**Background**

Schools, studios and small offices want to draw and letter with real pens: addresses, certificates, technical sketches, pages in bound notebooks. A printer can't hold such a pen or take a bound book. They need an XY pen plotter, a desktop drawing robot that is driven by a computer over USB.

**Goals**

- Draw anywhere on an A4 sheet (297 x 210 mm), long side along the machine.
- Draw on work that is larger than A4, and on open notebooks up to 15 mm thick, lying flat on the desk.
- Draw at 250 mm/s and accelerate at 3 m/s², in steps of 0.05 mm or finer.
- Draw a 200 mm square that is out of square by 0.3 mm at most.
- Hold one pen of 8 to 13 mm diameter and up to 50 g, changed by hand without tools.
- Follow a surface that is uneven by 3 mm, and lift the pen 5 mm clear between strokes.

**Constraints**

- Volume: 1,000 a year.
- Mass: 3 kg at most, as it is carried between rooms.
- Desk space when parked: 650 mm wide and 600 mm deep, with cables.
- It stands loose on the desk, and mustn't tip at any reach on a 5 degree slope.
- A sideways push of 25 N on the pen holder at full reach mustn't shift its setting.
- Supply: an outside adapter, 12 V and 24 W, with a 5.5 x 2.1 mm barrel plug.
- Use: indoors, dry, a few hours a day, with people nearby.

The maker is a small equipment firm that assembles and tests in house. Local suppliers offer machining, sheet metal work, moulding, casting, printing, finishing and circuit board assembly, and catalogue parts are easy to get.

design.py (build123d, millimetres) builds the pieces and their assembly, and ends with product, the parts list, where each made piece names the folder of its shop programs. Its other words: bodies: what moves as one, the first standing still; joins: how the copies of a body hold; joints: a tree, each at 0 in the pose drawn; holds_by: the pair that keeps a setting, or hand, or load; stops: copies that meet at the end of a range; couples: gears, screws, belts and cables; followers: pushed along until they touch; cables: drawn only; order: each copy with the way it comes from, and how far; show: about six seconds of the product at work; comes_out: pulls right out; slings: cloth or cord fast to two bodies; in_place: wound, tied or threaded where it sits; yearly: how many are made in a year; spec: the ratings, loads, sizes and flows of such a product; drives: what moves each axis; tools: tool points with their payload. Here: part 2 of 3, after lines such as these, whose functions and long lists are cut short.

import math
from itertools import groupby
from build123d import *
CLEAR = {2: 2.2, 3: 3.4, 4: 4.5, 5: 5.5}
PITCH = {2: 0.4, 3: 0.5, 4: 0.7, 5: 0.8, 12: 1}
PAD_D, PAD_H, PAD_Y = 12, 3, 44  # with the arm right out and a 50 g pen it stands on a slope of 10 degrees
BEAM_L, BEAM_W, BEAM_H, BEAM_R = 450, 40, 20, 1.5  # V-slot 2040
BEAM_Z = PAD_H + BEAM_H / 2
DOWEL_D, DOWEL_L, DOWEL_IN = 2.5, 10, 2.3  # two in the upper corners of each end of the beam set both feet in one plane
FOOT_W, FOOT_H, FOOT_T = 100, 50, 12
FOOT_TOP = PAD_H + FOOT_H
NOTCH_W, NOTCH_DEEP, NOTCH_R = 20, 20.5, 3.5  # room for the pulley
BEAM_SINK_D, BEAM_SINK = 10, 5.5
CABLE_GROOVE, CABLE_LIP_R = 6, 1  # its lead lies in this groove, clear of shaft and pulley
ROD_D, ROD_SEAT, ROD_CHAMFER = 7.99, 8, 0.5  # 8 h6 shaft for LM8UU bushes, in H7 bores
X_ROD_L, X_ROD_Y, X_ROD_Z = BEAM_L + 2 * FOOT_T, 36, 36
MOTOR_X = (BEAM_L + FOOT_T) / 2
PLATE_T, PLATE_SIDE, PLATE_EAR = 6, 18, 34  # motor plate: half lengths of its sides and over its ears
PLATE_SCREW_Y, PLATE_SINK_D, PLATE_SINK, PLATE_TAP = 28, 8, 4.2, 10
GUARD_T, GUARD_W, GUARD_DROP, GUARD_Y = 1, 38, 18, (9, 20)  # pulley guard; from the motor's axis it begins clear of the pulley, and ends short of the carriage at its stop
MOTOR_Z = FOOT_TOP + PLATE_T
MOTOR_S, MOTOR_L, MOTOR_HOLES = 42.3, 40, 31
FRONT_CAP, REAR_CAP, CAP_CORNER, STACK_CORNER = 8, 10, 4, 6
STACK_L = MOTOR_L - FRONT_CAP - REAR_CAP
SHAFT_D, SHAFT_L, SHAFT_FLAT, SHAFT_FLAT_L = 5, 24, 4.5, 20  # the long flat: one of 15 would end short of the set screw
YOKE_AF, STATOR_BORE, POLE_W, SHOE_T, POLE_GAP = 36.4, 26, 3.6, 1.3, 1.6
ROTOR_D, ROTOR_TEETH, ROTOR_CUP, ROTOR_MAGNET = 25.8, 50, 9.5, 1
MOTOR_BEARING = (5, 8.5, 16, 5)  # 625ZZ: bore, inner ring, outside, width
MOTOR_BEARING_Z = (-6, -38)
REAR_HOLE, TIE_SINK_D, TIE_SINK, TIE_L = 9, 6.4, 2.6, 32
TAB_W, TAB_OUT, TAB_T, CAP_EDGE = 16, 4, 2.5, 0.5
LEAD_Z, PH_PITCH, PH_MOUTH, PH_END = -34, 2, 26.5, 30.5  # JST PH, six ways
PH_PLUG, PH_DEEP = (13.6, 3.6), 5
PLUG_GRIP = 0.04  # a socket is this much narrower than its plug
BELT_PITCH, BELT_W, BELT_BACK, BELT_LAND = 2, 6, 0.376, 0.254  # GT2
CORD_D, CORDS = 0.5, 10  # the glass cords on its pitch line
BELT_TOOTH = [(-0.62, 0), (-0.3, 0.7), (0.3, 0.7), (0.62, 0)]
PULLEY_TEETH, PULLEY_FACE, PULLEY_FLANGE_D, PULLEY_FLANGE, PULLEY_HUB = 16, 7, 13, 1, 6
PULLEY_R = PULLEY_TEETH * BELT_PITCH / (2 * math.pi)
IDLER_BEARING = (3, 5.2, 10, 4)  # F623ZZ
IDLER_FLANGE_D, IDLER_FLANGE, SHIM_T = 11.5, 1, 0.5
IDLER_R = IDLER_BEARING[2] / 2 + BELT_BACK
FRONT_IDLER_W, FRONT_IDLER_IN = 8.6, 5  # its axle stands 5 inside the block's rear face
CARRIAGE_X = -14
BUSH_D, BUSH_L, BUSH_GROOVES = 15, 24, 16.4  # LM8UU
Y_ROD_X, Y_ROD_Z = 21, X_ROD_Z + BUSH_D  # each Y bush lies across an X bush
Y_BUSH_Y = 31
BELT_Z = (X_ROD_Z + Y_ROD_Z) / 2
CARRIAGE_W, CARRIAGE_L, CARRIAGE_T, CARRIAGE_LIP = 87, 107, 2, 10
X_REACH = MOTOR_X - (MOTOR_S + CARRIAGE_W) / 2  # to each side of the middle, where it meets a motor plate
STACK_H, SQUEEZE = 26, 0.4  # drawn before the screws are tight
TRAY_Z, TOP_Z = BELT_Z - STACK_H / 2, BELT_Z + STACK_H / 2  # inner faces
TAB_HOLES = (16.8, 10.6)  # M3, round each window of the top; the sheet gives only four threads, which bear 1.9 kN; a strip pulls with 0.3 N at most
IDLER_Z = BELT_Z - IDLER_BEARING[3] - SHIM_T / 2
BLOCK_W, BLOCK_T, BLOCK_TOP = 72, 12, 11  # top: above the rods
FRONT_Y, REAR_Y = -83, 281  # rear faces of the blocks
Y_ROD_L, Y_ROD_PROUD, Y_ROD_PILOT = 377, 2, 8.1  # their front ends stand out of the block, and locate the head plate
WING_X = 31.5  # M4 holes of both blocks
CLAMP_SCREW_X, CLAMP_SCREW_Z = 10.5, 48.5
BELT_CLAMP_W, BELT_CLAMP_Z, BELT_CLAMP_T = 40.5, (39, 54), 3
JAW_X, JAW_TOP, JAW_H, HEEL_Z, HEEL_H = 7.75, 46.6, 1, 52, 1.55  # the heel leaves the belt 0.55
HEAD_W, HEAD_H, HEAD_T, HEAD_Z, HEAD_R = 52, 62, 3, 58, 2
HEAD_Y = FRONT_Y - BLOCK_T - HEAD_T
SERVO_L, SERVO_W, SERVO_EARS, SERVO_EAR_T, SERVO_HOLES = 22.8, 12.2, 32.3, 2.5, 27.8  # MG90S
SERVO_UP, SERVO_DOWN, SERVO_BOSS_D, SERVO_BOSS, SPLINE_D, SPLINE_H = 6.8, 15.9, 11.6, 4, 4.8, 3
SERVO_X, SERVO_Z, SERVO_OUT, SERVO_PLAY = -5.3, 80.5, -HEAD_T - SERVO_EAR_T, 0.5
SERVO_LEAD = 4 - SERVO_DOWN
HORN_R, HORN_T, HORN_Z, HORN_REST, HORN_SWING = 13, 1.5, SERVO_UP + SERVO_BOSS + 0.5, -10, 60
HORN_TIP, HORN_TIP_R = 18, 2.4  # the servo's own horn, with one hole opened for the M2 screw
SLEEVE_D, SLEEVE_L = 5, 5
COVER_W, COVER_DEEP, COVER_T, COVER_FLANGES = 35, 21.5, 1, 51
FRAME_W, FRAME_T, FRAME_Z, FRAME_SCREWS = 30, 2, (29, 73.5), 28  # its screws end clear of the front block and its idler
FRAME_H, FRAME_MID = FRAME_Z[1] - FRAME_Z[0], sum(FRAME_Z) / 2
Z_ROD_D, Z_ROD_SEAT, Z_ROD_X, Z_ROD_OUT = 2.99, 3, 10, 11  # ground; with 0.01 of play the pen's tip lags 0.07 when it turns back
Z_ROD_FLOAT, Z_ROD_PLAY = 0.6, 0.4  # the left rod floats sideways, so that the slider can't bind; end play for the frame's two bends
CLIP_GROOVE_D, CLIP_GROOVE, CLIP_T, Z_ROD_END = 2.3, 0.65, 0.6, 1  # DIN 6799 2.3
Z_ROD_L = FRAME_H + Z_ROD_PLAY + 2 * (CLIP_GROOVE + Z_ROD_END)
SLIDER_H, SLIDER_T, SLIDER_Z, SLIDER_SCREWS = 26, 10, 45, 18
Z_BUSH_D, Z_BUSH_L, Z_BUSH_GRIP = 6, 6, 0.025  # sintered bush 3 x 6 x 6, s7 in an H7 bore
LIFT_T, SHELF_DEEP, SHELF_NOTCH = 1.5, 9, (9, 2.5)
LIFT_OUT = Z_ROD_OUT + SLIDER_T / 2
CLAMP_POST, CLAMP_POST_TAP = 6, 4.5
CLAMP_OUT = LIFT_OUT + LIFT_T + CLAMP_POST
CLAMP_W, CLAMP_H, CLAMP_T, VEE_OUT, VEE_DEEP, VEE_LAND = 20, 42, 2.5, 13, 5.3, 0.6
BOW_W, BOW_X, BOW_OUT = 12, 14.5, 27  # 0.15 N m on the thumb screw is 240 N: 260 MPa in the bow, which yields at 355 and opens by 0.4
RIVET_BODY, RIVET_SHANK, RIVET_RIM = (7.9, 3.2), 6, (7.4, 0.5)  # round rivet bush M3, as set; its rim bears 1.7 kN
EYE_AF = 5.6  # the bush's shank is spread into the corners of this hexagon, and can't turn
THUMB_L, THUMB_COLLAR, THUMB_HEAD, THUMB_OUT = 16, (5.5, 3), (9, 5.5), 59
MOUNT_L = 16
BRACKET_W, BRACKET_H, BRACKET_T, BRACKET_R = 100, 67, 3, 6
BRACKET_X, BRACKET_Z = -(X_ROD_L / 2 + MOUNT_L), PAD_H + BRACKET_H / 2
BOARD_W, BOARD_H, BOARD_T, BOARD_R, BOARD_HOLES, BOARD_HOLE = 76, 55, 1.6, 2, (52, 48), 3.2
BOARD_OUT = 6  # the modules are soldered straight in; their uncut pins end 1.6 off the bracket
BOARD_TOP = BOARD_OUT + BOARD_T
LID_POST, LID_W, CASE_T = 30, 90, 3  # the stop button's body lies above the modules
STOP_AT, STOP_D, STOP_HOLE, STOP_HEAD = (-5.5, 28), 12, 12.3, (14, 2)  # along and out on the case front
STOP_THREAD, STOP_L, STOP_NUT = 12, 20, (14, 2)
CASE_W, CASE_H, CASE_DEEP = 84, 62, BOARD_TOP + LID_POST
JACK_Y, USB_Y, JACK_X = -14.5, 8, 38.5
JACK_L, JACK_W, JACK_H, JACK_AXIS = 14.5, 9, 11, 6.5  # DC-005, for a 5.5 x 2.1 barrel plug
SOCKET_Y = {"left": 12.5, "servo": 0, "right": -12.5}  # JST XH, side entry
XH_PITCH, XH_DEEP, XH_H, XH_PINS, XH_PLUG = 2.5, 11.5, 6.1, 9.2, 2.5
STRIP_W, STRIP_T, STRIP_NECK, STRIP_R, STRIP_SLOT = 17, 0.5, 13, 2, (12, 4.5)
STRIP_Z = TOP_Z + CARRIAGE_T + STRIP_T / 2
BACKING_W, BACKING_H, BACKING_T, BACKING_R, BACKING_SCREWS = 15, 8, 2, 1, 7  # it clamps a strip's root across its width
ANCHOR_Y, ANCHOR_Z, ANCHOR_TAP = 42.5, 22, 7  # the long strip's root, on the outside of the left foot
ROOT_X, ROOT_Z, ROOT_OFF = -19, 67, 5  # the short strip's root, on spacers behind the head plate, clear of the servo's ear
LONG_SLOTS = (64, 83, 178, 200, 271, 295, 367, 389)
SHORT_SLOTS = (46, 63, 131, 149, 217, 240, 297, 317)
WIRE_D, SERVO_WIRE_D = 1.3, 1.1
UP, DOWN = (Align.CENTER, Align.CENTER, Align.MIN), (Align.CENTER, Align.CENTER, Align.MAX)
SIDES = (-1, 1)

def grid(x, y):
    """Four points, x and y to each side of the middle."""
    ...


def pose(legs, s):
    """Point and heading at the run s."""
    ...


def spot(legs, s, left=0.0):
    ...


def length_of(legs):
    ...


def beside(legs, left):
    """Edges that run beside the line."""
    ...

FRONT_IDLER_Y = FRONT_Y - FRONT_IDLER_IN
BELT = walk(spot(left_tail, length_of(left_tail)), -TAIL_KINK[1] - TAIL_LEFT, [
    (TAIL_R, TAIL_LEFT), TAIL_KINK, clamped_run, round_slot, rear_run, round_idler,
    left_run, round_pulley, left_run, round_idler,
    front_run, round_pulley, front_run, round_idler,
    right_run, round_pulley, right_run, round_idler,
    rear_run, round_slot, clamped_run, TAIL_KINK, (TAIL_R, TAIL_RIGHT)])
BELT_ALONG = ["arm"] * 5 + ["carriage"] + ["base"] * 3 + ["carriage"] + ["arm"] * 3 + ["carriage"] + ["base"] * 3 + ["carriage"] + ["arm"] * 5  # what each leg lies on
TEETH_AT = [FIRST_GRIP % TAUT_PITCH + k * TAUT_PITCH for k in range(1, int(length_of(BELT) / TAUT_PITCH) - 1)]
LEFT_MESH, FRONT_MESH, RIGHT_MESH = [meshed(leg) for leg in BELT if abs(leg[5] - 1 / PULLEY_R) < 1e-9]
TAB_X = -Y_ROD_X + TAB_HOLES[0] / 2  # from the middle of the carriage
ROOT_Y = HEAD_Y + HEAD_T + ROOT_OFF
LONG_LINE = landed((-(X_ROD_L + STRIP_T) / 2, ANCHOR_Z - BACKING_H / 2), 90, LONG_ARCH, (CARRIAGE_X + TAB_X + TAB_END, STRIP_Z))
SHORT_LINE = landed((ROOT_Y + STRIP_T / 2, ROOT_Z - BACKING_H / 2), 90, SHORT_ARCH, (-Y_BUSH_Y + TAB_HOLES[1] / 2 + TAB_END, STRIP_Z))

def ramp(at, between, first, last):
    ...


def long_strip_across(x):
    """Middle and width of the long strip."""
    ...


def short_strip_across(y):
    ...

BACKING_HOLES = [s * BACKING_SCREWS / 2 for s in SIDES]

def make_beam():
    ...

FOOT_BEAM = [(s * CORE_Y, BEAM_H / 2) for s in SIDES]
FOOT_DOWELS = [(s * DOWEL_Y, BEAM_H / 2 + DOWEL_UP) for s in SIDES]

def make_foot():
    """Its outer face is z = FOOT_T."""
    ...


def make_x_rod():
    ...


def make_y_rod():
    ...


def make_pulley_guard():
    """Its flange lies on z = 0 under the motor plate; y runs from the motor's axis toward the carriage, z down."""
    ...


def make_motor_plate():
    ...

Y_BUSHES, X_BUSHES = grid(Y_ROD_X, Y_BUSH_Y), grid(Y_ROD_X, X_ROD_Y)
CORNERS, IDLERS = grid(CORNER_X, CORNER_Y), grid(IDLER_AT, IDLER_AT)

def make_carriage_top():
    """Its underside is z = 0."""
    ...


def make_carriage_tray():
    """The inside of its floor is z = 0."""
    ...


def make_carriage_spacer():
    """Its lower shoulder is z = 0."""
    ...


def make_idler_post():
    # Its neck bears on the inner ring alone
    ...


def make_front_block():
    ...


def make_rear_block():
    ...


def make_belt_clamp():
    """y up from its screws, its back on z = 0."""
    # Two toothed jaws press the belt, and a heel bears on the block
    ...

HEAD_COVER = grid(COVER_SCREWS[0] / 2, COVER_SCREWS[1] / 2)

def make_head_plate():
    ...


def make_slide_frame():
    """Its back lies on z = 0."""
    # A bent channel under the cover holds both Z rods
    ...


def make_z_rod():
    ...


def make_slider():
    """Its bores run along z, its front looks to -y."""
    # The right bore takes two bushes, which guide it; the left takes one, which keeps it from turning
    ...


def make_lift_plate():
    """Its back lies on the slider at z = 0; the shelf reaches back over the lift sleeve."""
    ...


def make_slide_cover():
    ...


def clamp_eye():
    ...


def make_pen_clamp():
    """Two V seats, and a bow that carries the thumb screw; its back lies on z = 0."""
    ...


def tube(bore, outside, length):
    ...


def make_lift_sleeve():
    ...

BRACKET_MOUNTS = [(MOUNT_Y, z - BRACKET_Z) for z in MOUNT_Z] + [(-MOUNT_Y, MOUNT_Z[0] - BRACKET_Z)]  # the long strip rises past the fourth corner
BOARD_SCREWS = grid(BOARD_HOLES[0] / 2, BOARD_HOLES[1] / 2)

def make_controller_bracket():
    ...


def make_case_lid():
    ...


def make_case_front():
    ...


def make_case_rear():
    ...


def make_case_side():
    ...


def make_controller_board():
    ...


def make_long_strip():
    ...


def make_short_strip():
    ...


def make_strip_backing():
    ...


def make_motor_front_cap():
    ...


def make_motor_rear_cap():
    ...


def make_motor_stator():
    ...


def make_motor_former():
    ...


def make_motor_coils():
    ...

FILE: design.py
def make_motor_rotor():
    """Shaft, and two toothed cups half a tooth apart round a magnet; the flat looks to +x."""
    middle = -FRONT_CAP - STACK_L / 2
    with BuildPart() as rotor:
        with Locations((0, 0, MOTOR_BEARING_Z[1])):
            Cylinder(SHAFT_D / 2, SHAFT_L - MOTOR_BEARING_Z[1], align=UP)
        chamfer(rotor.edges().filter_by(GeomType.CIRCLE), 0.3)
        with Locations((SHAFT_FLAT, 0, SHAFT_L)):
            Box(SHAFT_D, SHAFT_D, SHAFT_FLAT_L, align=DOWN, mode=Mode.SUBTRACT)
        with Locations((0, 0, middle)):
            Cylinder(ROTOR_D / 2 - 1.5, ROTOR_MAGNET)
            Cylinder(SHAFT_D / 2 + 1, MOTOR_BEARING_Z[0] - MOTOR_BEARING_Z[1] - MOTOR_BEARING[3] - 1)
        for s in SIDES:
            with BuildSketch(Plane.XY.offset(middle + s * ROTOR_MAGNET / 2)):
                Circle(ROTOR_D / 2)
                with PolarLocations(ROTOR_D / 2, ROTOR_TEETH, s * 90 / ROTOR_TEETH):
                    Circle(0.5, mode=Mode.SUBTRACT)
            extrude(amount=s * ROTOR_CUP)
    return rotor.part


def make_motor_tie_screws():
    with BuildPart() as screws:
        with Locations((0, 0, TIE_SINK - MOTOR_L)), GridLocations(MOTOR_HOLES, MOTOR_HOLES, 2, 2):
            add(pan_screw(3, TIE_L), rotation=(180, 0, 0))
    return screws.part


def make_motor_terminal_board():
    with BuildPart() as board:
        with Locations((0, -PH_MOUTH, TAB_T - MOTOR_L)):
            Box(TAB_W, PH_MOUTH - YOKE_AF / 2, 1, align=(Align.CENTER, Align.MIN, Align.MIN))
    return board.part


def make_motor_socket():
    with BuildPart() as socket:
        with BuildSketch(Plane.XZ.offset(PH_MOUTH)), Locations((0, LEAD_Z)):
            Rectangle(TAB_W, 2 * (LEAD_Z + MOTOR_L - TAB_T - 1))
        extrude(amount=YOKE_AF / 2 - PH_MOUTH)
        add(make_motor_plug(PLUG_GRIP), mode=Mode.SUBTRACT)
    return socket.part


def make_motor_plug(narrower=0):
    with BuildPart() as plug:
        with BuildSketch(Plane.XZ.offset(PH_END)), Locations((0, LEAD_Z)):
            Rectangle(PH_PLUG[0] - narrower, PH_PLUG[1])
            with Locations((0, PH_PLUG[1] / 2)):
                Rectangle(2 * PH_PITCH, 0.6)  # key
        extrude(amount=PH_MOUTH - PH_END - PH_DEEP)
    return plug.part


# ================================================================ bought: drive, guides, servo, plugs
def inner_ring(sizes):
    return tube(sizes[0], sizes[1], sizes[3])


def outer_ring(sizes, flange_d=0):
    """With its shields, which stand back from the faces."""
    _, inner, outside, width = sizes
    with BuildPart() as ring:
        Cylinder(outside / 2, width, align=UP)
        if flange_d:
            Cylinder(flange_d / 2, IDLER_FLANGE, align=UP)
        with Locations(Pos(0, 0, width), Rot(180, 0, 0)):
            CounterBoreHole(inner / 2 + 0.04, 0.42 * outside, 0.3, width)
    return ring.part


def toothed_wheel(face, flange):
    """A 16-tooth GT2 rim between two flanges, about z = 0; a groove looks to +x."""
    with BuildPart() as wheel:
        with BuildSketch():
            Circle(PULLEY_R - BELT_LAND)
            with PolarLocations(PULLEY_R - BELT_LAND - 0.05, PULLEY_TEETH):
                Circle(0.7, mode=Mode.SUBTRACT)
        extrude(amount=face / 2, both=True)
        with Locations(*[(0, 0, s * (face + flange) / 2) for s in SIDES]):
            Cylinder(PULLEY_FLANGE_D / 2, flange)
    return wheel.part


HUB_MID = -(PULLEY_FACE / 2 + PULLEY_FLANGE + PULLEY_HUB / 2)
GRUBS = [(0, SHAFT_FLAT - SHAFT_D / 2), (90, SHAFT_D / 2)]  # degrees, and the radius of the tip


def make_pulley():
    with BuildPart() as pulley:
        add(toothed_wheel(PULLEY_FACE, PULLEY_FLANGE))
        with Locations((0, 0, HUB_MID)):
            Cylinder(PULLEY_FLANGE_D / 2, PULLEY_HUB)
        Hole(SHAFT_D / 2)
        with Locations(*[Pos(0, 0, HUB_MID) * Rot(0, 0, turn) * Rot(0, 90, 0) for turn, _ in GRUBS]):
            Cylinder(3 / 2, PULLEY_FLANGE_D, align=UP, mode=Mode.SUBTRACT)
    return pulley.part


def make_pulley_set_screws():
    with BuildPart() as screws:
        with Locations(*[Pos(0, 0, HUB_MID) * Rot(0, 0, turn) * Rot(0, 90, 0) * Pos(0, 0, tip + 4) for turn, tip in GRUBS]):
            add(set_screw(3, 4))
    return screws.part


def make_front_idler():
    with BuildPart() as idler:
        add(toothed_wheel(FRONT_IDLER_W - 2 * PULLEY_FLANGE, PULLEY_FLANGE))
        with Locations(Pos(0, 0, FRONT_IDLER_W / 2), Pos(0, 0, -FRONT_IDLER_W / 2) * Rot(180, 0, 0)):
            CounterBoreHole(IDLER_BEARING[1] / 2 + 0.04, 3.5, 0.3, FRONT_IDLER_W)
    return idler.part


def belt_along(body):
    """The stretches of the one belt that lie along this body."""
    with BuildPart() as belt:
        for on, legs in groupby(zip(BELT_ALONG, BELT), key=lambda pair: pair[0]):
            if on == body:
                legs = [leg for _, leg in legs]
                start, end = legs[0][0], length_of(legs)
                profile = [(s + u, BELT_LAND + h) for s in TEETH_AT for u, h in BELT_TOOTH]
                cut = [(s, next((h0 + (h1 - h0) * (s - s0) / (s1 - s0) for (s0, h0), (s1, h1) in zip(profile, profile[1:]) if s0 <= s < s1), BELT_LAND)) for s in (start, end)]
                inside = [(start, -BELT_BACK), cut[0], *[(s, h) for s, h in profile if start + 0.05 < s < end - 0.05], cut[1], (end, -BELT_BACK)]
                teeth = Wire.make_polygon([spot(BELT, *point) for point in inside], close=False)
                extrude(Pos(0, 0, -BELT_W / 2) * Face(Wire([*beside(legs, -BELT_BACK), *teeth.edges()])), BELT_W, dir=(0, 0, 1), clean=False)
    return belt.part


def make_ball_bush():
    with BuildPart() as bush:
        Cylinder(BUSH_D / 2, BUSH_L)
        chamfer(bush.edges().filter_by(GeomType.CIRCLE), 0.3)
        with Locations(*[(0, 0, s * BUSH_GROOVES / 2) for s in SIDES]):
            Cylinder(BUSH_D, 1.1, mode=Mode.SUBTRACT)
            Cylinder(BUSH_D / 2 - 0.35, 1.1)
        with Locations(Pos(0, 0, BUSH_L / 2), Pos(0, 0, -BUSH_L / 2) * Rot(180, 0, 0)):
            CounterBoreHole(ROD_SEAT / 2 + 0.02, 6.1, 0.45, BUSH_L)  # the wipers lie a little inside the sleeve
    return bush.part


def make_z_bush():
    with BuildPart() as bush:
        add(tube(Z_ROD_SEAT, Z_BUSH_D + Z_BUSH_GRIP, Z_BUSH_L))
        chamfer(bush.edges().filter_by(GeomType.CIRCLE), 0.2)
    return bush.part


def make_servo():
    """The back of its ears lies on z = 0, its output on the z axis."""
    with BuildPart() as case:
        with BuildSketch(Plane.XY.offset(-SERVO_DOWN)), Locations((-SERVO_X, 0)):
            RectangleRounded(SERVO_L, SERVO_W, 0.6)
        extrude(amount=SERVO_DOWN + SERVO_UP)
        with BuildSketch(*[Plane.XY.offset(z) for z in (-2, 5 - SERVO_DOWN)]), Locations((-SERVO_X, 0)):  # seams
            Rectangle(SERVO_L + 1, SERVO_W + 1)
            Rectangle(SERVO_L - 0.5, SERVO_W - 0.5, mode=Mode.SUBTRACT)
        extrude(amount=0.25, mode=Mode.SUBTRACT)
        with BuildSketch(), Locations((-SERVO_X, 0)):
            RectangleRounded(SERVO_EARS, SERVO_W, 1)
            with GridLocations(SERVO_HOLES, 0, 2, 1):
                Circle(CLEAR[2] / 2, mode=Mode.SUBTRACT)
        extrude(amount=SERVO_EAR_T)
        with BuildSketch(Plane.XY.offset(SERVO_UP)):
            Circle(SERVO_BOSS_D / 2)
            with Locations((SERVO_BOSS_D / 2 + 0.8, 0)):
                Circle(2.8)
        extrude(amount=SERVO_BOSS)
        with Locations((0, 0, SERVO_UP + SERVO_BOSS)):
            Hole(SPLINE_D / 2 + 0.05, SERVO_BOSS)
    return case.part


def make_servo_output():
    with BuildPart() as output:
        with Locations((0, 0, SERVO_UP)):
            Cylinder(SPLINE_D / 2, SERVO_BOSS + SPLINE_H, align=UP)
        with Locations((0, 0, SERVO_UP + SERVO_BOSS + SPLINE_H)):
            add(pan_screw(2, SPLINE_H))
    return output.part


def make_servo_horn():
    with BuildPart() as horn:
        with BuildSketch(Plane.XY.offset(HORN_Z)):
            Circle(SPLINE_D / 2 + 1.2)
            with Locations((HORN_TIP - HORN_TIP_R, 0)):
                Circle(HORN_TIP_R)
            Polygon((0, -3), (HORN_TIP - HORN_TIP_R, -HORN_TIP_R), (HORN_TIP - HORN_TIP_R, HORN_TIP_R), (0, 3), align=None)
            with Locations((HORN_R, 0)):
                Circle(CLEAR[2] / 2, mode=Mode.SUBTRACT)
        extrude(amount=HORN_T)
        with Locations((0, 0, HORN_Z)):
            Cylinder(SPLINE_D / 2 + 1.2, SERVO_UP + SERVO_BOSS + SPLINE_H - HORN_Z, align=UP)
        Hole(SPLINE_D / 2)
    return horn.part


def board_socket(ways):
    """JST XH for side entry: its mouth at x = 0, looking to -x."""
    with BuildPart() as socket:
        Box(XH_DEEP, XH_PITCH * (ways + 1) - 0.1, XH_H, align=(Align.MIN, Align.CENTER, Align.MIN))
        add(board_plug(ways, PLUG_GRIP), mode=Mode.SUBTRACT)
    return socket.part


def make_power_socket():
    """Its mouth at x = 0, looking to +x."""
    with BuildPart() as socket:
        with BuildSketch(Plane.YZ):
            Rectangle(JACK_W, JACK_AXIS, align=(Align.CENTER, Align.MIN))
            with Locations((0, JACK_AXIS)):
                Circle(JACK_W / 2 - 0.5)
        extrude(amount=-JACK_L)
        Box(3.5, JACK_W, JACK_H, align=(Align.MAX, Align.CENTER, Align.MIN))
        with BuildSketch(Plane.YZ), Locations((0, JACK_AXIS)):
            Circle(6.4 / 2)
            Circle(2 / 2, mode=Mode.SUBTRACT)
        extrude(amount=-10, mode=Mode.SUBTRACT)
    return socket.part


def make_stop_button():
    """Its rim bears on z = 0, and it is pressed from +z."""
    with BuildPart() as button:
        Cylinder(STOP_HEAD[0] / 2, STOP_HEAD[1], align=UP)
        Cylinder(STOP_D / 2 - 1, STOP_HEAD[1] + 3, align=UP)
        Cylinder(STOP_D / 2, STOP_THREAD, align=DOWN)
        Cylinder(STOP_D / 2 - 1, STOP_L, align=DOWN)
    return button.part


def board_plug(ways, narrower=0):
    with BuildPart() as plug:
        with BuildSketch(Plane.YZ.offset(-XH_PLUG)), Locations((0, XH_H / 2)):
            Rectangle(XH_PITCH * ways + 0.6 - narrower, XH_H - 2)
            with Locations((0, XH_H / 2 - 1)), GridLocations(XH_PITCH * (ways - 1), 0, 2, 1):
                Rectangle(1, 1)  # keys
        extrude(amount=XH_PLUG + 5.5)
    return plug.part


# ================================================================ bought: fasteners
def hexagon(across_flats):
    with BuildSketch() as shape:
        RegularPolygon(across_flats / 2, 6, major_radius=False)
    return shape.sketch


def shank(d, length):
    with BuildPart() as part:
        Cylinder(d / 2, length, align=DOWN)
        chamfer(part.edges().sort_by(Axis.Z)[0], 0.12 * d)
    return part.part


def cap_screw(d, length):
    head, key = {2: (3.8, 1.5), 3: (5.5, 2.5), 4: (7, 3), 5: (8.5, 4)}[d]
    with BuildPart() as screw:
        Cylinder(head / 2, d, align=UP)
        chamfer(screw.edges().sort_by(Axis.Z)[-1], 0.09 * d)
        add(shank(d, length))
        extrude(Pos(0, 0, d) * hexagon(key), -0.55 * d, mode=Mode.SUBTRACT)
    return screw.part


def domed(head, rim, high, flat):
    with BuildPart() as dome:
        with BuildSketch(Plane.XZ):
            with BuildLine():
                Polyline((flat / 2, high), (0, high), (0, 0), (head / 2, 0), (head / 2, rim))
                RadiusArc((flat / 2, high), (head / 2, rim), 0.6 * head)
            make_face()
        revolve(axis=Axis.Z)
    return dome.part


def button_screw(length):
    d, head, high, key = 3, 5.7, 1.65, 2
    with BuildPart() as screw:
        add(domed(head, 0.25, high, 1.25 * key))
        add(shank(d, length))
        extrude(Pos(0, 0, high) * hexagon(key), -0.65 * high, mode=Mode.SUBTRACT)
    return screw.part


def cross_recess(d, top):
    with BuildPart() as recess:
        with Locations((0, 0, top)), PolarLocations(0, 2, 0, 180):
            Box(d, 0.22 * d, 0.45 * d, align=DOWN)
    return recess.part


def pan_screw(d, length):
    head, high = {2: (4, 1.6), 3: (5.6, 2.4), 4: (8, 3.1)}[d]
    with BuildPart() as screw:
        add(domed(head, 0.45 * high, high, 0.6 * head))
        add(shank(d, length))
        add(cross_recess(d, high), mode=Mode.SUBTRACT)
    return screw.part


def set_screw(d, length):
    with BuildPart() as screw:
        add(shank(d, length))
        extrude(hexagon(d / 2), -0.39 * length, mode=Mode.SUBTRACT)
    return screw.part


def nut(d, across_flats, high, collar=0):
    with BuildPart() as part:
        extrude(hexagon(across_flats), high)
        if collar:
            Cylinder(across_flats / 2 - 0.15, high + collar, align=UP)
        Hole(d / 2)
    return part.part


def standoff(length, deep, stud=0):
    """M3, 5.5 across flats."""
    with BuildPart() as post:
        extrude(hexagon(5.5), length)
        with Locations((0, 0, length)):
            Hole(3 / 2, deep)
        if stud:
            add(shank(3, stud))
    return post.part


def make_dowel():
    with BuildPart() as pin:
        Cylinder(DOWEL_D / 2, DOWEL_L, align=UP)
        chamfer(pin.edges().filter_by(GeomType.CIRCLE), DOWEL_D / 10)
    return pin.part


def make_clamp_nut():
    """As set: its shank is spread in the eye, and rolled over behind the sheet."""
    with BuildPart() as part:
        extrude(clamp_eye(), -CLAMP_T)
        Cylinder(RIVET_SHANK / 2, CLAMP_T, align=DOWN, mode=Mode.INTERSECT)
        Cylinder(RIVET_BODY[0] / 2, RIVET_BODY[1], align=UP)
        chamfer(part.edges().sort_by(Axis.Z)[-1], 0.6)
        with Locations((0, 0, -CLAMP_T)):
            Cylinder(RIVET_RIM[0] / 2, RIVET_RIM[1], align=DOWN)
        Cylinder(EYE_AF / 2 - 0.75, 2 * CLAMP_T, align=DOWN, mode=Mode.SUBTRACT)
        Hole(3 / 2)
    return part.part


def make_thumb_screw():
    with BuildPart() as screw:
        with BuildSketch(Plane.XY.offset(THUMB_COLLAR[1])):
            Circle(THUMB_HEAD[0] / 2)
        extrude(amount=THUMB_HEAD[1])
        chamfer(screw.edges().filter_by(GeomType.CIRCLE), 0.6)
        with PolarLocations(THUMB_HEAD[0] / 2, 24):  # knurl
            Box(0.45, 0.45, 3 * THUMB_L, rotation=(0, 0, 45), mode=Mode.SUBTRACT)
        Cylinder(THUMB_COLLAR[0] / 2, THUMB_COLLAR[1], align=UP)
        add(shank(3, THUMB_L))
        add(cross_recess(5, THUMB_COLLAR[1] + THUMB_HEAD[1]), mode=Mode.SUBTRACT)
    return screw.part


def make_e_clip():
    with BuildPart() as clip:
        with BuildSketch():
            Circle(3)
            Circle(CLIP_GROOVE_D / 2, mode=Mode.SUBTRACT)
            Polygon((-0.97, 0), (0.97, 0), (1.1, 3), (-1.1, 3), align=None, mode=Mode.SUBTRACT)
        extrude(amount=CLIP_T)
    return clip.part


def make_pad():
    with BuildPart() as pad:
        Cone(PAD_D / 2 - 0.95, PAD_D / 2, PAD_H, align=DOWN)
    return pad.part


# ================================================================ places
FLIP = Rot(180, 0, 0)
CARRIAGE = Pos(CARRIAGE_X, 0, 0)
FEET = [Location(Plane((s * BEAM_L / 2, 0, PAD_H), (0, s, 0), (s, 0, 0))) for s in SIDES]
MOTORS = [Pos(s * MOTOR_X, 0, MOTOR_Z) * Rot(0, 0, -90 * s) * FLIP for s in SIDES]
ROTORS = [Pos(s * MOTOR_X, 0, MOTOR_Z) * Rot(0, 0, mesh) * FLIP for s, mesh in zip(SIDES, (LEFT_MESH, RIGHT_MESH))]
PULLEYS = [rotor * Pos(0, 0, MOTOR_Z - BELT_Z) for rotor in ROTORS]
IDLER_RINGS = [CARRIAGE * Pos(x, y, BELT_Z) * turn * Pos(0, 0, IDLER_Z - BELT_Z) for x, y in IDLERS for turn in (Pos(), FLIP)]
FRONT_IDLER = Pos(CARRIAGE_X, FRONT_IDLER_Y, BELT_Z)


def facing(y, z):
    """On the arm's middle plane, with z forward and y up."""
    return Location(Plane((CARRIAGE_X, y, z), (1, 0, 0), (0, -1, 0)))


def on_head(x, z, out):
    return facing(HEAD_Y - out, z) * Pos(x, 0, 0)


FRONT_BLOCK, REAR_BLOCK = facing(FRONT_Y, Y_ROD_Z), facing(REAR_Y, Y_ROD_Z)
BELT_CLAMP = facing(REAR_Y + BELT_CLAMP_T + HEEL_H, CLAMP_SCREW_Z)
SERVO = on_head(SERVO_X, SERVO_Z, SERVO_OUT)
HORN = SERVO * Rot(0, 0, HORN_REST)
Z_RODS = [Pos(CARRIAGE_X + s * Z_ROD_X, HEAD_Y - Z_ROD_OUT, 0) for s in SIDES]
CASE = Location(Plane((BRACKET_X - BRACKET_T, 0, BRACKET_Z), (0, -1, 0), (-1, 0, 0)))
BACKINGS = [FEET[0] * Pos(-ANCHOR_Y, ANCHOR_Z - PAD_H, FOOT_T + STRIP_T), facing(ROOT_Y + STRIP_T, ROOT_Z) * Pos(ROOT_X, 0, 0) * FLIP]
Z_BUSHES = [place * Pos(0, 0, SLIDER_Z - Z_BUSH_L / 2 + s * (SLIDER_H - Z_BUSH_L) / 2) for place, s in ((Z_RODS[0], -1), (Z_RODS[1], -1), (Z_RODS[1], 1))]
SOCKETS = {name: CASE * Pos(-BOARD_W / 2, y, BOARD_TOP) for name, y in SOCKET_Y.items()}
ACROSS_CASE = Location(Plane((0, 0, 0), (0, 1, 0), (1, 0, 0)))
STOP = CASE * Pos(CASE_W / 2, STOP_AT[0], STOP_AT[1]) * ACROSS_CASE


# ================================================================ leads
def ribbon(colours, d, way, cavities=None):
    """Wires side by side along a way of (body, point, across); across is the step from wire to wire, or None where the ribbon twists freely.
    Where the first plug has empty cavities, the wires start in those named, and draw together."""
    points = [Vector(point) for _, point, _ in way]
    chords = [(b - a).normalized() for a, b in zip(points, points[1:])]
    ahead = [chords[0], *[(a + b).normalized() for a, b in zip(chords, chords[1:])], chords[-1]]
    square = lambda v, k: (v - ahead[k] * v.dot(ahead[k])).normalized()
    held = [k for k, (_, _, across) in enumerate(way) if across]
    steps = {0: Vector(way[0][2])}
    for a, b in zip(held, held[1:]):
        carried = [steps[a]]
        for k in range(a + 1, b + 1):
            carried.append(square(carried[-1], k))
        goal = Vector(way[b][2]) * math.copysign(1, carried[-1].dot(Vector(way[b][2])))
        twist = math.atan2(carried[-1].cross(goal).dot(ahead[b]), carried[-1].dot(goal))
        for k in range(a + 1, b):
            turn = twist * (k - a) / (b - a)
            steps[k] = (carried[k - a] * math.cos(turn) + ahead[k].cross(carried[k - a]) * math.sin(turn)) * d
        steps[b] = goal
    rounded = lambda v: [round(c, 3) for c in v]

    def aside(n, k):
        flat = (n - (len(colours) - 1) / 2) * steps[k].length
        fanned = (cavities[n] - (cavities[0] + cavities[-1]) / 2) * steps[0].length if cavities else flat
        return steps[k].normalized() * ramp(k, (1, 4), fanned, flat)

    return [{"d": d, "finish": colour, "through": [[way[k][0], rounded(points[k] + aside(n, k)), rounded(ahead[k])] for k in range(len(way))]}
            for n, colour in enumerate(colours)]


def loose(body, *points):
    return [(body, point, None) for point in points]


def from_motor(side):
    return [("base", (side * (MOTOR_X + PH_END + out), 0, MOTOR_Z - LEAD_Z), (0, PH_PITCH, 0)) for out in (0, 4)]


def to_board(name):
    x, y, z = (SOCKETS[name] * Pos(-XH_PLUG, 0, XH_H / 2)).position
    return [("base", (x, y + out, z), (0, 0, XH_PITCH) if not out else None) for out in (4, 0)]


def woven(slots, side):
    """(run, to the left) of a lead that lies on one face of a strip, and changes sides at each slot."""
    lift, half, marks = (STRIP_T + SERVO_WIRE_D) / 2 + 0.5, STRIP_SLOT[0] / 2, []
    for slot, following in zip(slots, [*slots[1:], slots[-1]]):
        marks += [(slot - half, side * lift), (slot, 0), (slot + half, -side * lift)]
        side, gap = -side, following - slot - 2 * half
        between = int(gap / 14)
        marks += [(slot + half + gap * (k + 1) / (between + 1), side * lift) for k in range(between)]
    return marks


def on_long_strip(s, left):
    x, z = spot(LONG_LINE, s, left)
    return "base" if s < length_of(LONG_LINE) / 2 else "carriage", (x, long_strip_across(spot(LONG_LINE, s)[0])[0], z), (0, SERVO_WIRE_D, 0)


def on_short_strip(s, left):
    y, z = spot(SHORT_LINE, s, left)
    return "arm" if s < length_of(SHORT_LINE) / 2 else "carriage", (CARRIAGE_X + short_strip_across(spot(SHORT_LINE, s)[0])[0], y, z), (SERVO_WIRE_D, 0, 0)


def belt_cord(z):
    """One cord, from tail to tail: it lies on each wheel, and its straight runs lengthen and shorten between them."""
    marks = [(body, run + length * k / parts) for body, (run, _, _, _, length, curve) in zip(BELT_ALONG, BELT) if curve
             for parts in [math.ceil(abs(curve) * length / (math.pi / 4) - 1e-6)] for k in range(parts + 1)]
    poses = [(body, *pose(BELT, s)) for k, (body, s) in enumerate(marks) if not k or s > marks[k - 1][1] + 0.01]
    return {"d": CORD_D, "finish": "black rubber", "through": [[body, [x, y, z], [math.cos(way), math.sin(way), 0]] for body, x, y, way in poses]}


MOTOR_WIRES = ["#1f8f7a plastic", "#2a3f9a plastic", "black plastic", "#d83040 plastic"]
SERVO_WIRES = ["#6b3a22 plastic", "#e0401c plastic", "#f0a020 plastic"]  # brown is ground, red 5 V, orange the pulse: pins 3, 2 and 1 of J4
GROOVE_Z = FOOT_TOP - NOTCH_DEEP - CABLE_GROOVE + 2.5
LEFT_LEAD = from_motor(-1) + loose(
    "base", (-274, 2, 88), (-276, 10, 77), (-264, 38, 78), (-258, 57, 74), (-246, 62, 74), (-233, 63, 70), (-225, 58, 63), (-231, 55, 57), (-249, 57, 54), (-262, 55, 50)) + to_board("left")
RIGHT_LEAD = (  # its loop lies lower than carriage and arm
    from_motor(1) + loose("base", (274, 2, 88), (276, 10, 77), (258, 29, 72), (246, 47, 55), (229, 63, 39), (199, 80, 29), (172, 99, 19), (153, 105, 10), (147, 86, 8.5), (157, 62, 12), (176, 43, 16))
    + [("base", (201, 25, 23.5), (0.92, 0.92, 0)), ("base", (212, 9, 25.5), None), ("base", (224, 0, GROOVE_Z), (0, WIRE_D, 0)), ("base", (238, 0, GROOVE_Z), (0, WIRE_D, 0))]
    + loose("base", (248, 3, 31), (254, 2, 25), (249, 0, 16), (240, 0, BEAM_Z), (225, 0, BEAM_Z), (0, 0, BEAM_Z), (-225, 0, BEAM_Z),  # inside the beam
            (-238, 0, BEAM_Z), (-245, 8, 14), (-246, 30, 21), (-246, 50, 24), (-255, 59, 24), (-265, 54, 24)) + to_board("right"))
STOP_WIRES = ["#d83040 plastic", "#d83040 plastic"]
STOP_WAY = (  # from the button's contact down to the board, between power socket and Nano
    [("base", tuple((STOP * Pos(0, 0, -STOP_L)).position), (0, 0, 4))] + loose("base", (-284, -17, 31), (-280, -9, 31), (-271, -6, 31))
    + [("base", (-263.6, -6, 31), (0, 0, XH_PITCH))])
SERVO_EXIT = (SERVO * Pos(-SERVO_L / 2 - SERVO_X, 0, SERVO_LEAD)).position
SERVO_WAY = (
    to_board("servo")[::-1] + loose("base", (-263, 55, 37), (-252, 61, 40), (-240, 63, 48), (-231, 67, 62), (-235, 69, 75), (-248, 65, 81), (-259, 55, 80), (-259, 45, 83))
    + [on_long_strip(*mark) for mark in woven(LONG_SLOTS[1:], 1)]
    + loose("carriage", (-66, 21, 61), (-54, 7, 66), (-41, -13, 69), (-30, -32, 66))
    + [on_short_strip(*mark) for mark in woven(SHORT_SLOTS[1:], -1)[::-1]]
    + loose("arm", (-32, -85, 112), (-32, -77, 97), (-33, -78, 85), tuple(SERVO_EXIT - (3, 0, 0))) + [("arm", tuple(SERVO_EXIT), (0, SERVO_WIRE_D, 0))])


# ================================================================ assembly
if __name__ == "__main__":
    foot, x_rod, y_rod, motor_plate, pad = make_foot(), make_x_rod(), make_y_rod(), make_motor_plate(), make_pad()
    front_cap, rear_cap, stator, former, coils, rotor = make_motor_front_cap(), make_motor_rear_cap(), make_motor_stator(), make_motor_former(), make_motor_coils(), make_motor_rotor()
    tie_screws, terminal_board, motor_socket, motor_plug = make_motor_tie_screws(), make_motor_terminal_board(), make_motor_socket(), make_motor_plug()
    motor_inner, motor_outer, wave_washer = inner_ring(MOTOR_BEARING), outer_ring(MOTOR_BEARING), tube(13.5, MOTOR_BEARING[2] - 0.2, SHIM_T)
    pulley, pulley_screws, ball_bush, spacer, post = make_pulley(), make_pulley_set_screws(), make_ball_bush(), make_carriage_spacer(), make_idler_post()
    idler_inner, idler_outer, shim = inner_ring(IDLER_BEARING), outer_ring(IDLER_BEARING, IDLER_FLANGE_D), tube(3, 6, SHIM_T)
    z_rod, z_bush, e_clip, case_side, dowel = make_z_rod(), make_z_bush(), make_e_clip(), make_case_side(), make_dowel()
    backing, root_spacer, guard = make_strip_backing(), tube(3.2, 6, ROOT_OFF), make_pulley_guard()
    beam_screw, plate_screw, motor_screw, foot_grub, block_grub = cap_screw(5, 20), cap_screw(4, 10), cap_screw(3, 10), set_screw(4, 12), set_screw(4, 6)
    m3 = {length: button_screw(length) for length in (4, 5, 6, 8, 10, 16, 25)}
    wing_screw, cover_screw, servo_screw, lock_nut = pan_screw(4, 10), cap_screw(2, 4), pan_screw(2, 6), nut(3, 5.5, 2.4, 1.6)
    mount_post, lid_post, clamp_post, board_spacer = standoff(MOUNT_L, 6, 6), standoff(LID_POST, LID_POST), standoff(CLAMP_POST, CLAMP_POST_TAP, 6), tube(3.2, 6, BOARD_OUT)
    motor_lead_socket, motor_lead_plug = board_socket(4), board_plug(4)
    strip_screws = [(-Y_ROD_X + s * TAB_HOLES[0] / 2, Y_BUSH_Y + s * TAB_HOLES[1] / 2) for s in SIDES] + [(TAB_X, -Y_BUSH_Y + s * TAB_HOLES[1] / 2) for s in SIDES]

    assembly = Compound(children=[
        Pos(0, 0, BEAM_Z) * make_beam(),  # Beam-1
        *[place * foot for place in FEET],  # Foot
        *[place * Pos(x, y, -DOWEL_L / 2) * dowel for place in FEET for x, y in FOOT_DOWELS],  # Foot dowel
        *[place * Pos(x, y, FOOT_T - BEAM_SINK) * beam_screw for place in FEET for x, y in FOOT_BEAM],  # Beam screw
        *[Pos(x, y, PAD_H) * pad for x, y in grid(MOTOR_X, PAD_Y)],  # Pad
        *[Pos(-X_ROD_L / 2, s * X_ROD_Y, X_ROD_Z) * Rot(0, 90, 0) * x_rod for s in SIDES],  # X rod
        *[Pos(x, y, X_ROD_Z + ROD_D / 2 + 12) * foot_grub for x, y in grid(MOTOR_X, X_ROD_Y)],  # Foot set screw
        *[Pos(s * MOTOR_X, 0, FOOT_TOP) * motor_plate for s in SIDES],  # Motor plate
        *[Pos(x, y, MOTOR_Z - PLATE_SINK) * plate_screw for x, y in grid(MOTOR_X, PLATE_SCREW_Y)],  # Plate screw
        *[place * Pos(0, 0, PLATE_T) * guard for place in MOTORS],  # Pulley guard
        *[place * Pos(x, y, PLATE_T + (GUARD_T if y > 0 else 0)) * motor_screw for place in MOTORS for x, y in grid(MOTOR_HOLES / 2, MOTOR_HOLES / 2)],  # Motor screw
        *[place * front_cap for place in MOTORS],  # Motor front cap
        *[place * rear_cap for place in MOTORS],  # Motor rear cap
        *[place * stator for place in MOTORS],  # Motor stator
        *[place * former for place in MOTORS],  # Motor former
        *[place * coils for place in MOTORS],  # Motor coils

        *[place * tie_screws for place in MOTORS],  # Motor tie screws
        *[place * terminal_board for place in MOTORS],  # Motor terminal board
        *[place * motor_socket for place in MOTORS],  # Motor socket
        *[place * Pos(0, 0, MOTOR_BEARING_Z[1] - SHIM_T) * wave_washer for place in MOTORS],  # Motor wave washer
        *[place * Pos(0, 0, z) * motor_outer for place in MOTORS for z in MOTOR_BEARING_Z],  # Motor outer ring
        *[place * Pos(0, 0, z) * motor_inner for place in MOTORS for z in MOTOR_BEARING_Z],  # Motor inner ring
        *[place * rotor for place in ROTORS],  # Motor rotor
        *[place * motor_plug for place in MOTORS],  # Motor plug
        *[place * pulley for place in PULLEYS],  # Pulley
        *[place * pulley_screws for place in PULLEYS],  # Pulley set screws
        Pos(0, 0, BELT_Z) * belt_along("base"),  # Belt along base-1
        Pos(0, 0, BELT_Z) * belt_along("carriage"),  # Belt round idlers-1
        Pos(0, 0, BELT_Z) * belt_along("arm"),  # Belt along arm-1

        CARRIAGE * Pos(0, 0, TRAY_Z) * make_carriage_tray(),  # Carriage tray-1
        CARRIAGE * Pos(0, 0, TOP_Z) * make_carriage_top(),  # Carriage top-1
        *[CARRIAGE * Pos(x, y, TRAY_Z) * spacer for x, y in CORNERS],  # Carriage spacer
        *[CARRIAGE * Pos(x, y, BELT_Z) * turn * Pos(0, 0, STACK_H / 2 + CARRIAGE_T) * m3[8] for turn in (FLIP, Pos()) for x, y in CORNERS],  # Corner screw
        *[CARRIAGE * Pos(x, y, X_ROD_Z) * Rot(0, 90, 0) * ball_bush for x, y in X_BUSHES],  # X bush
        *[CARRIAGE * Pos(x, y, Y_ROD_Z) * Rot(90, 0, 0) * ball_bush for x, y in Y_BUSHES],  # Y bush
        *[CARRIAGE * Pos(x, y, TRAY_Z) * post for x, y in IDLERS],  # Idler post
        *[CARRIAGE * Pos(x, y, TRAY_Z - CARRIAGE_T) * FLIP * m3[25] for x, y in IDLERS],  # Idler screw
        *[place * idler_inner for place in IDLER_RINGS],  # Idler inner ring
        *[place * idler_outer for place in IDLER_RINGS],  # Idler outer ring
        *[CARRIAGE * Pos(x, y, BELT_Z - SHIM_T / 2) * shim for x, y in IDLERS],  # Idler shim
        *[CARRIAGE * Pos(x, y, 2 * BELT_Z - IDLER_Z) * lock_nut for x, y in IDLERS],  # Idler nut

        *[Pos(CARRIAGE_X + s * Y_ROD_X, FRONT_Y - BLOCK_T - Y_ROD_PROUD, Y_ROD_Z) * Rot(-90, 0, 0) * y_rod for s in SIDES],  # Y rod
        FRONT_BLOCK * make_front_block(),  # Front block-1
        REAR_BLOCK * make_rear_block(),  # Rear block-1
        *[Pos(CARRIAGE_X + s * Y_ROD_X, y - BLOCK_T / 2, Y_ROD_Z + ROD_D / 2 + 6) * block_grub for y in (FRONT_Y, REAR_Y) for s in SIDES],  # Block set screw
        FRONT_IDLER * Rot(0, 0, FRONT_MESH) * make_front_idler(),  # Front idler wheel-1
        FRONT_IDLER * Pos(0, 0, -FRONT_IDLER_W / 2) * tube(*IDLER_BEARING[:2], FRONT_IDLER_W),  # Front idler hub-1
        FRONT_IDLER * Pos(0, 0, FRONT_IDLER_W / 2) * shim,  # Idler shim-5
        FRONT_IDLER * FLIP * Pos(0, 0, FRONT_IDLER_W / 2) * cap_screw(3, 16),  # Front idler screw-1
        BELT_CLAMP * make_belt_clamp(),  # Belt clamp-1
        *[BELT_CLAMP * Pos(s * CLAMP_SCREW_X, 0, 0) * FLIP * m3[10] for s in SIDES],  # Belt clamp screw

        on_head(0, HEAD_Z, -HEAD_T) * make_head_plate(),  # Head plate-1
        *[on_head(s * WING_X, Y_ROD_Z, 0) * wing_screw for s in SIDES],  # Head screw
        SERVO * make_servo(),  # Servo case-1
        HORN * make_servo_output(),  # Servo output-1
        HORN * make_servo_horn(),  # Servo horn-1
        *[on_head(s * SERVO_HOLES / 2, SERVO_Z, SERVO_OUT) * FLIP * servo_screw for s in SIDES],  # Servo screw
        HORN * Pos(HORN_R, 0, HORN_Z + HORN_T) * make_lift_sleeve(),  # Lift sleeve-1
        HORN * Pos(HORN_R, 0, HORN_Z + HORN_T + SLEEVE_L) * pan_screw(2, 10),  # Lift screw-1
        HORN * Pos(HORN_R, 0, HORN_Z) * FLIP * nut(2, 4, 1.6, 0.6),  # Lift nut-1
        on_head(0, FRAME_MID, 0) * make_slide_frame(),  # Slide frame-1
        *[on_head(0, FRAME_MID + s * FRAME_SCREWS / 2, FRAME_T) * m3[5] for s in SIDES],  # Frame screw
        *[place * Pos(0, 0, FRAME_MID - (Z_ROD_L + Z_ROD_PLAY) / 2) * z_rod for place in Z_RODS],  # Z rod
        *[place * Pos(0, 0, z) * e_clip for z in (FRAME_Z[1], FRAME_Z[0] - Z_ROD_PLAY - CLIP_T) for place in Z_RODS],  # Z rod clip
        on_head(0, HEAD_Z, 0) * make_slide_cover(),  # Slide cover-1
        *[on_head(x, HEAD_Z + y, COVER_T) * cover_screw for x, y in HEAD_COVER],  # Cover screw

        Pos(CARRIAGE_X, HEAD_Y - Z_ROD_OUT, SLIDER_Z - SLIDER_H / 2) * make_slider(),  # Slider-1
        *[place * z_bush for place in Z_BUSHES],  # Z bush
        on_head(0, SLIDER_Z, LIFT_OUT) * make_lift_plate(),  # Lift plate-1
        *[on_head(0, SLIDER_Z + s * SLIDER_SCREWS / 2, LIFT_OUT + LIFT_T) * clamp_post for s in SIDES],  # Clamp standoff
        on_head(0, SLIDER_Z, CLAMP_OUT) * make_pen_clamp(),  # Pen clamp-1
        *[on_head(0, SLIDER_Z + s * SLIDER_SCREWS / 2, CLAMP_OUT + CLAMP_T) * m3[6] for s in SIDES],  # Pen clamp screw
        on_head(0, SLIDER_Z, CLAMP_OUT + BOW_OUT) * make_clamp_nut(),  # Clamp nut-1
        on_head(0, SLIDER_Z, THUMB_OUT) * make_thumb_screw(),  # Thumb screw-1

        *[CASE * Pos(x, y, -BRACKET_T - MOUNT_L) * mount_post for x, y in BRACKET_MOUNTS],  # Bracket standoff
        CASE * Pos(0, 0, -BRACKET_T) * make_controller_bracket(),  # Controller bracket-1
        *[CASE * Pos(x, y, 0) * m3[8] for x, y in BRACKET_MOUNTS],  # Bracket screw
        *[CASE * Pos(x, y, -BRACKET_T) * FLIP * m3[16] for x, y in BOARD_SCREWS],  # Board screw
        *[CASE * Pos(x, y, 0) * board_spacer for x, y in BOARD_SCREWS],  # Board spacer
        CASE * Pos(0, 0, BOARD_OUT) * make_controller_board(),  # Controller board-1
        *[SOCKETS[name] * motor_lead_socket for name in ("left", "right")],  # Motor lead socket
        *[SOCKETS[name] * motor_lead_plug for name in ("left", "right")],  # Motor lead plug
        CASE * Pos(JACK_X, JACK_Y, BOARD_TOP) * make_power_socket(),  # Power socket-1
        SOCKETS["servo"] * board_socket(3),  # Servo lead socket-1
        SOCKETS["servo"] * board_plug(3),  # Servo lead plug-1
        *[CASE * Pos(x, y, BOARD_TOP) * lid_post for x, y in BOARD_SCREWS],  # Lid standoff
        CASE * Pos(CASE_W / 2 - CASE_T, 0, 0) * ACROSS_CASE * make_case_front(),  # Case front-1
        STOP * make_stop_button(),  # Stop button-1
        STOP * Pos(0, 0, -CASE_T - STOP_NUT[1]) * nut(STOP_D, *STOP_NUT),  # Stop button nut-1
        CASE * Pos(-CASE_W / 2, 0, 0) * ACROSS_CASE * make_case_rear(),  # Case rear-1
        *[CASE * Pos(0, s * (CASE_H - CASE_T) / 2 + CASE_T / 2, 0) * Rot(90, 0, 0) * case_side for s in SIDES],  # Case side
        CASE * Pos(0, 0, CASE_DEEP) * make_case_lid(),  # Case lid-1
        *[CASE * Pos(x, y, CASE_DEEP + CASE_T) * m3[8] for x, y in BOARD_SCREWS],  # Lid screw

        Location(Plane.XZ) * make_long_strip(),  # Long strip-1
        CARRIAGE * Location(Plane.YZ) * make_short_strip(),  # Short strip-1
        *[CARRIAGE * Pos(x, y, STRIP_Z + STRIP_T / 2) * m3[4] for x, y in strip_screws],  # Strip screw
        *[place * backing for place in BACKINGS],  # Strip backing
        *[BACKINGS[0] * Pos(u, 0, BACKING_T) * m3[8] for u in BACKING_HOLES],  # Anchor screw
        *[BACKINGS[1] * Pos(u, 0, -STRIP_T - ROOT_OFF) * root_spacer for u in BACKING_HOLES],  # Root spacer
        *[BACKINGS[1] * Pos(u, 0, BACKING_T) * m3[10] for u in BACKING_HOLES],  # Root screw
    ])


# ================================================================ product
def copies(name, *numbers):
    return [f"{name}-{n}" for n in numbers]


def made(name, material, finish, **more):
    return {name: {"folder": name.lower().replace(" ", "_"), "material": material, "finish": finish, **more}}


def bought(what, material, finish, grams, **more):
    return {"bought": what, "material": material, "finish": finish, "grams": grams, **more}


def standard(size):
    return {"bought": size, "finish": "stainless steel"}


def thread(male, start, end, d=3):
    return {"male": male, "d": d, "pitch": PITCH[d], "from": list(start), "to": list(end)}


def tapped(d, points, z0, z1):
    return [thread(False, (x, y, z0), (x, y, z1), d) for x, y in points]


def put(names, way, travel=30):
    return {"put": names, "from": list(way), "travel": travel}


ABOVE, BELOW, LEFT, RIGHT, FRONT, BEHIND = (0, 0, 1), (0, 0, -1), (-1, 0, 0), (1, 0, 0), (0, -1, 0), (0, 1, 0)
BLACK = "#2b2b2e anodised"
STEPPER = "NEMA stepper motor 17, 42 x 40, D shaft 5 x 24 with a flat of 20, 0.4 N m, 1 A, 4.3 ohm, with JST PH socket, coils on 1-3 and 4-6"
PULLEY = "motor pulley GT2, 16 teeth, for 6 mm belt, bore 5, two set screws"
BELT_UNIT = "timing belt GT2, 6 wide, glass cord, open, 1850 long"
SERVO_UNIT = "hobby servo micro 13 g, metal gears, 0.18 N m, 5 V"
IDLER_UNIT = "flanged ball bearing F623ZZ, 3 x 10 x 4"
FRONT_IDLER_UNIT = "toothed idler GT2, 16 teeth, on ball bearings, bore 3"
STOP_UNIT = "latching push button, red, M12 x 1 with nut, contact opens when pressed, 3 A at 12 V DC"
LM8UU = bought("linear ball bush LM8UU, 8 x 15 x 24, with wipers", "bearing steel", "ground steel", 16)
STATOR_PARTS = ["front cap", "rear cap", "stator", "former", "coils", "tie screws", "terminal board", "socket", "wave washer"]
IDLER_NAMES = ["front left idler", "front right idler", "rear left idler", "rear right idler"]
TURN, IDLER_TURN = math.degrees(1 / PULLEY_R), math.degrees(1 / IDLER_R)  # degrees for a millimetre of belt
THREE, FOUR = (1, 2, 3), (1, 2, 3, 4)
CROSS_DRIVE = {  # degrees for a millimetre of x and of y: both motors the same way give x, opposed they give y, and one alone draws a diagonal
    "left rotor": (-TURN, -TURN), "right rotor": (-TURN, TURN),
    "front left idler": (2 * IDLER_TURN, IDLER_TURN), "front right idler": (2 * IDLER_TURN, -IDLER_TURN), "front idler": (-2 * TURN, 0)}
X_TRAVEL = [s * X_REACH - CARRIAGE_X for s in SIDES]


def rotor_of(n):
    return [f"Motor rotor-{n}", *copies("Motor inner ring", 2 * n - 1, 2 * n)]


def motor_group(n, name):
    motor = [f"Motor {part}-{n}" for part in STATOR_PARTS] + copies("Motor outer ring", 2 * n - 1, 2 * n) + rotor_of(n)
    return {"group": name, "steps": [
        {"put": motor}, put([f"Motor plate-{n}"], BELOW), put([f"Pulley guard-{n}"], BELOW), put(copies("Motor screw", *range(4 * n - 3, 4 * n + 1)), BELOW),
        put([f"Pulley-{n}", f"Pulley set screws-{n}"], BELOW)]}


def rod_group(name, n):
    return {"group": name, "steps": [{"put": [f"X rod-{n}"]}, put([f"X bush-{2 * n - 1}"], LEFT, 230), put([f"X bush-{2 * n}"], RIGHT, 260)]}


def move_to(x, y, seconds):
    return {"move": {"x": x, "y": y, **{wheel: by_x * x + by_y * y for wheel, (by_x, by_y) in CROSS_DRIVE.items()}}, "seconds": seconds}


PEN_UP, PEN_DOWN = ({"move": {"servo": turn}, "seconds": 0.25} for turn in (HORN_SWING, 0))


def idler_bearing(n):
    return put([f"Idler inner ring-{n}", f"Idler outer ring-{n}"], ABOVE)


product = {
    "name": "XY pen plotter",
    "yearly": 1000,
    "pieces": {
        **made("Beam", "aluminium 6063-T6", BLACK),
        **made("Foot", "aluminium 6061-T6", BLACK),
        **made("X rod", "hardened shaft steel", "chrome"),
        **made("Y rod", "hardened shaft steel", "chrome"),
        **made("Motor plate", "aluminium 5052-H32", BLACK),
        **made("Pulley guard", "aluminium 5052-H32", BLACK),
        **made("Carriage tray", "aluminium 5052-H32", BLACK),
        **made("Carriage top", "aluminium 5052-H32", BLACK),
        **made("Carriage spacer", "aluminium 6061-T6", BLACK),
        **made("Idler post", "brass C360", "brass"),
        **made("Front block", "aluminium 6061-T6", BLACK),
        **made("Rear block", "aluminium 6061-T6", BLACK),
        **made("Belt clamp", "aluminium 6061-T6", BLACK),
        **made("Head plate", "aluminium 5052-H32", "#e6e4dc anodised"),
        **made("Lift sleeve", "brass C360", "brass"),
        **made("Slide frame", "aluminium 5052-H32", BLACK),
        **made("Z rod", "stainless steel 420", "stainless steel"),
        **made("Slide cover", "aluminium 5052-H32", BLACK),
        **made("Slider", "aluminium 6061-T6", BLACK),
        **made("Lift plate", "aluminium 5052-H32", BLACK),
        **made("Pen clamp", "structural steel S355", "#2b2b2e paint"),
        **made("Controller bracket", "aluminium 5052-H32", BLACK),
        **made("Controller board", "FR4", "green"),
        **made("Case front", "acrylic", "clear"),
        **made("Case rear", "acrylic", "clear"),
        **made("Case side", "acrylic", "clear"),
        **made("Case lid", "acrylic", "clear"),
        **made("Long strip", "PP", "black plastic", flexible=True),
        **made("Short strip", "PP", "black plastic", flexible=True),
        **made("Strip backing", "aluminium 5052-H32", BLACK),
        "Motor front cap": bought(STEPPER, "die-cast aluminium", "aluminium", 26, threads=tapped(3, grid(MOTOR_HOLES / 2, MOTOR_HOLES / 2), 0, -FRONT_CAP)),
        "Motor rear cap": bought(STEPPER, "die-cast aluminium", "aluminium", 30),
        "Motor stator": bought(STEPPER, "laminated steel", "black paint", 120),
        "Motor former": bought(STEPPER, "PA6", "white plastic", 2),
        "Motor coils": bought(STEPPER, "copper", "copper", 20),
        "Motor tie screws": bought(STEPPER, "steel", "zinc steel", 7),
        "Motor terminal board": bought(STEPPER, "FR4", "green plastic", 0.3),
        "Motor socket": bought(STEPPER, "PA6", "white plastic", 0.5),
        "Motor wave washer": bought(STEPPER, "spring steel", "blackened steel", 0.2),
        "Motor outer ring": bought(STEPPER, "bearing steel", "ground steel", 3.5),
        "Motor inner ring": bought(STEPPER, "bearing steel", "ground steel", 1.3),
        "Motor rotor": bought(STEPPER, "steel", "ground steel", 65),
        "Motor plug": bought("plug JST PHR-6, 2 A", "PA6", "white plastic", 0.3),
        "Pulley": bought(PULLEY, "aluminium 6061", "aluminium", 3.3),
        "Pulley set screws": bought(PULLEY, "steel 45H", "black steel", 0.3),
        # One belt, bought by the metre and uncut from tail to tail, in three stretches after the link that each lies along
        "Belt along base": bought(BELT_UNIT, "rubber", "black rubber", 7),
        "Belt round idlers": bought(BELT_UNIT, "rubber", "black rubber", 0.3),
        "Belt along arm": bought(BELT_UNIT, "rubber", "black rubber", 7),
        "X bush": LM8UU,
        "Y bush": LM8UU,
        "Idler inner ring": bought(IDLER_UNIT, "bearing steel", "ground steel", 0.4),
        "Idler outer ring": bought(IDLER_UNIT, "bearing steel", "ground steel", 1.4),
        "Idler shim": bought("shim ring 3 x 6 x 0.5, steel, DIN 988", "steel strip, cold rolled", "steel", 0.08),
        "Front idler wheel": bought(FRONT_IDLER_UNIT, "aluminium 6061", "aluminium", 1.8),
        "Front idler hub": bought(FRONT_IDLER_UNIT, "bearing steel", "ground steel", 0.9),
        "Servo case": bought(SERVO_UNIT, "PC", "#5e5443 plastic", 12),
        "Servo output": bought(SERVO_UNIT, "brass", "brass", 0.9),
        "Servo horn": bought(SERVO_UNIT, "pom", "white plastic", 0.3),
        "Z bush": bought("sintered bronze bush 3 x 6 x 6", "sintered bronze SINT-A50, oil-soaked", "bronze, brass-coloured", 0.84),
        "Thumb screw": bought("knurled thumb screw M3 x 16, with collar, head 9 x 5.5", "steel", "blackened steel", 3.8, threads=[thread(True, (0, 0, 0), (0, 0, -THUMB_L))]),
        "Clamp standoff": bought("brass hexagon standoff M3 x 6, with a stud of 6", "brass", "brass", 1.4,
                                 threads=[thread(True, (0, 0, 0), (0, 0, -6)), thread(False, (0, 0, CLAMP_POST), (0, 0, CLAMP_POST - CLAMP_POST_TAP))]),
        "Bracket standoff": bought("male-female hexagon standoff M3 x 16 + 6, 5.5 across flats, brass", "brass", "brass", 3.5,
                                   threads=[thread(True, (0, 0, 0), (0, 0, -6)), thread(False, (0, 0, MOUNT_L), (0, 0, MOUNT_L - 6))]),
        "Lid standoff": bought("hexagon standoff M3 x 30, female-female, 5.5 across flats, brass", "brass", "brass", 5.2, threads=tapped(3, [(0, 0)], 0, LID_POST)),
        "Board spacer": bought("round spacer M3 x 6, bore 3.2, outside 6, nylon", "pa6", "natural white nylon", 0.14),
        "Root spacer": bought("aluminium round spacer M3 x 5, plain, outside 6", "aluminium", "plain aluminium", 0.27),
        "Power socket": bought("DC supply socket DC-005 for a 5.5 x 2.1 barrel plug, 12 V, 2.5 A", "PBT", "black plastic", 1.4),
        "Motor lead socket": bought("socket JST S4B-XH-A, 3 A", "PA6", "white plastic", 0.6),
        "Motor lead plug": bought("plug JST XHP-4, 3 A", "PA6", "white plastic", 0.4),
        "Servo lead socket": bought("socket JST S3B-XH-A, 3 A", "PA6", "white plastic", 0.5),
        "Servo lead plug": bought("plug JST XHP-3, 3 A", "PA6", "white plastic", 0.3),
        "Stop button": bought(STOP_UNIT, "PA6", "#d02020 plastic", 4, threads=[thread(True, (0, 0, 0), (0, 0, -STOP_THREAD), STOP_D)]),
        "Stop button nut": bought(STOP_UNIT, "steel", "zinc steel", 0.9, threads=tapped(STOP_D, [(0, 0)], STOP_NUT[1], 0)),
        # Set screws, and all screws of motors, carriage and arm that have no lock nut, go in with medium thread locker
        "Pad": {"bought": "FOOT 12x3"},
        "Foot dowel": {"bought": "ISO2338 2.5x10"},
        "Beam screw": standard("ISO4762 M5x20"),
        "Foot set screw": standard("ISO4026 M4x12"),
        "Plate screw": standard("ISO4762 M4x10"),
        "Motor screw": standard("ISO4762 M3x10"),
        "Corner screw": standard("ISO7380 M3x8"),
        "Idler screw": standard("ISO7380 M3x25"),
        "Idler nut": standard("ISO10511 M3"),
        "Block set screw": standard("ISO4026 M4x6"),
        "Front idler screw": standard("ISO4762 M3x16"),
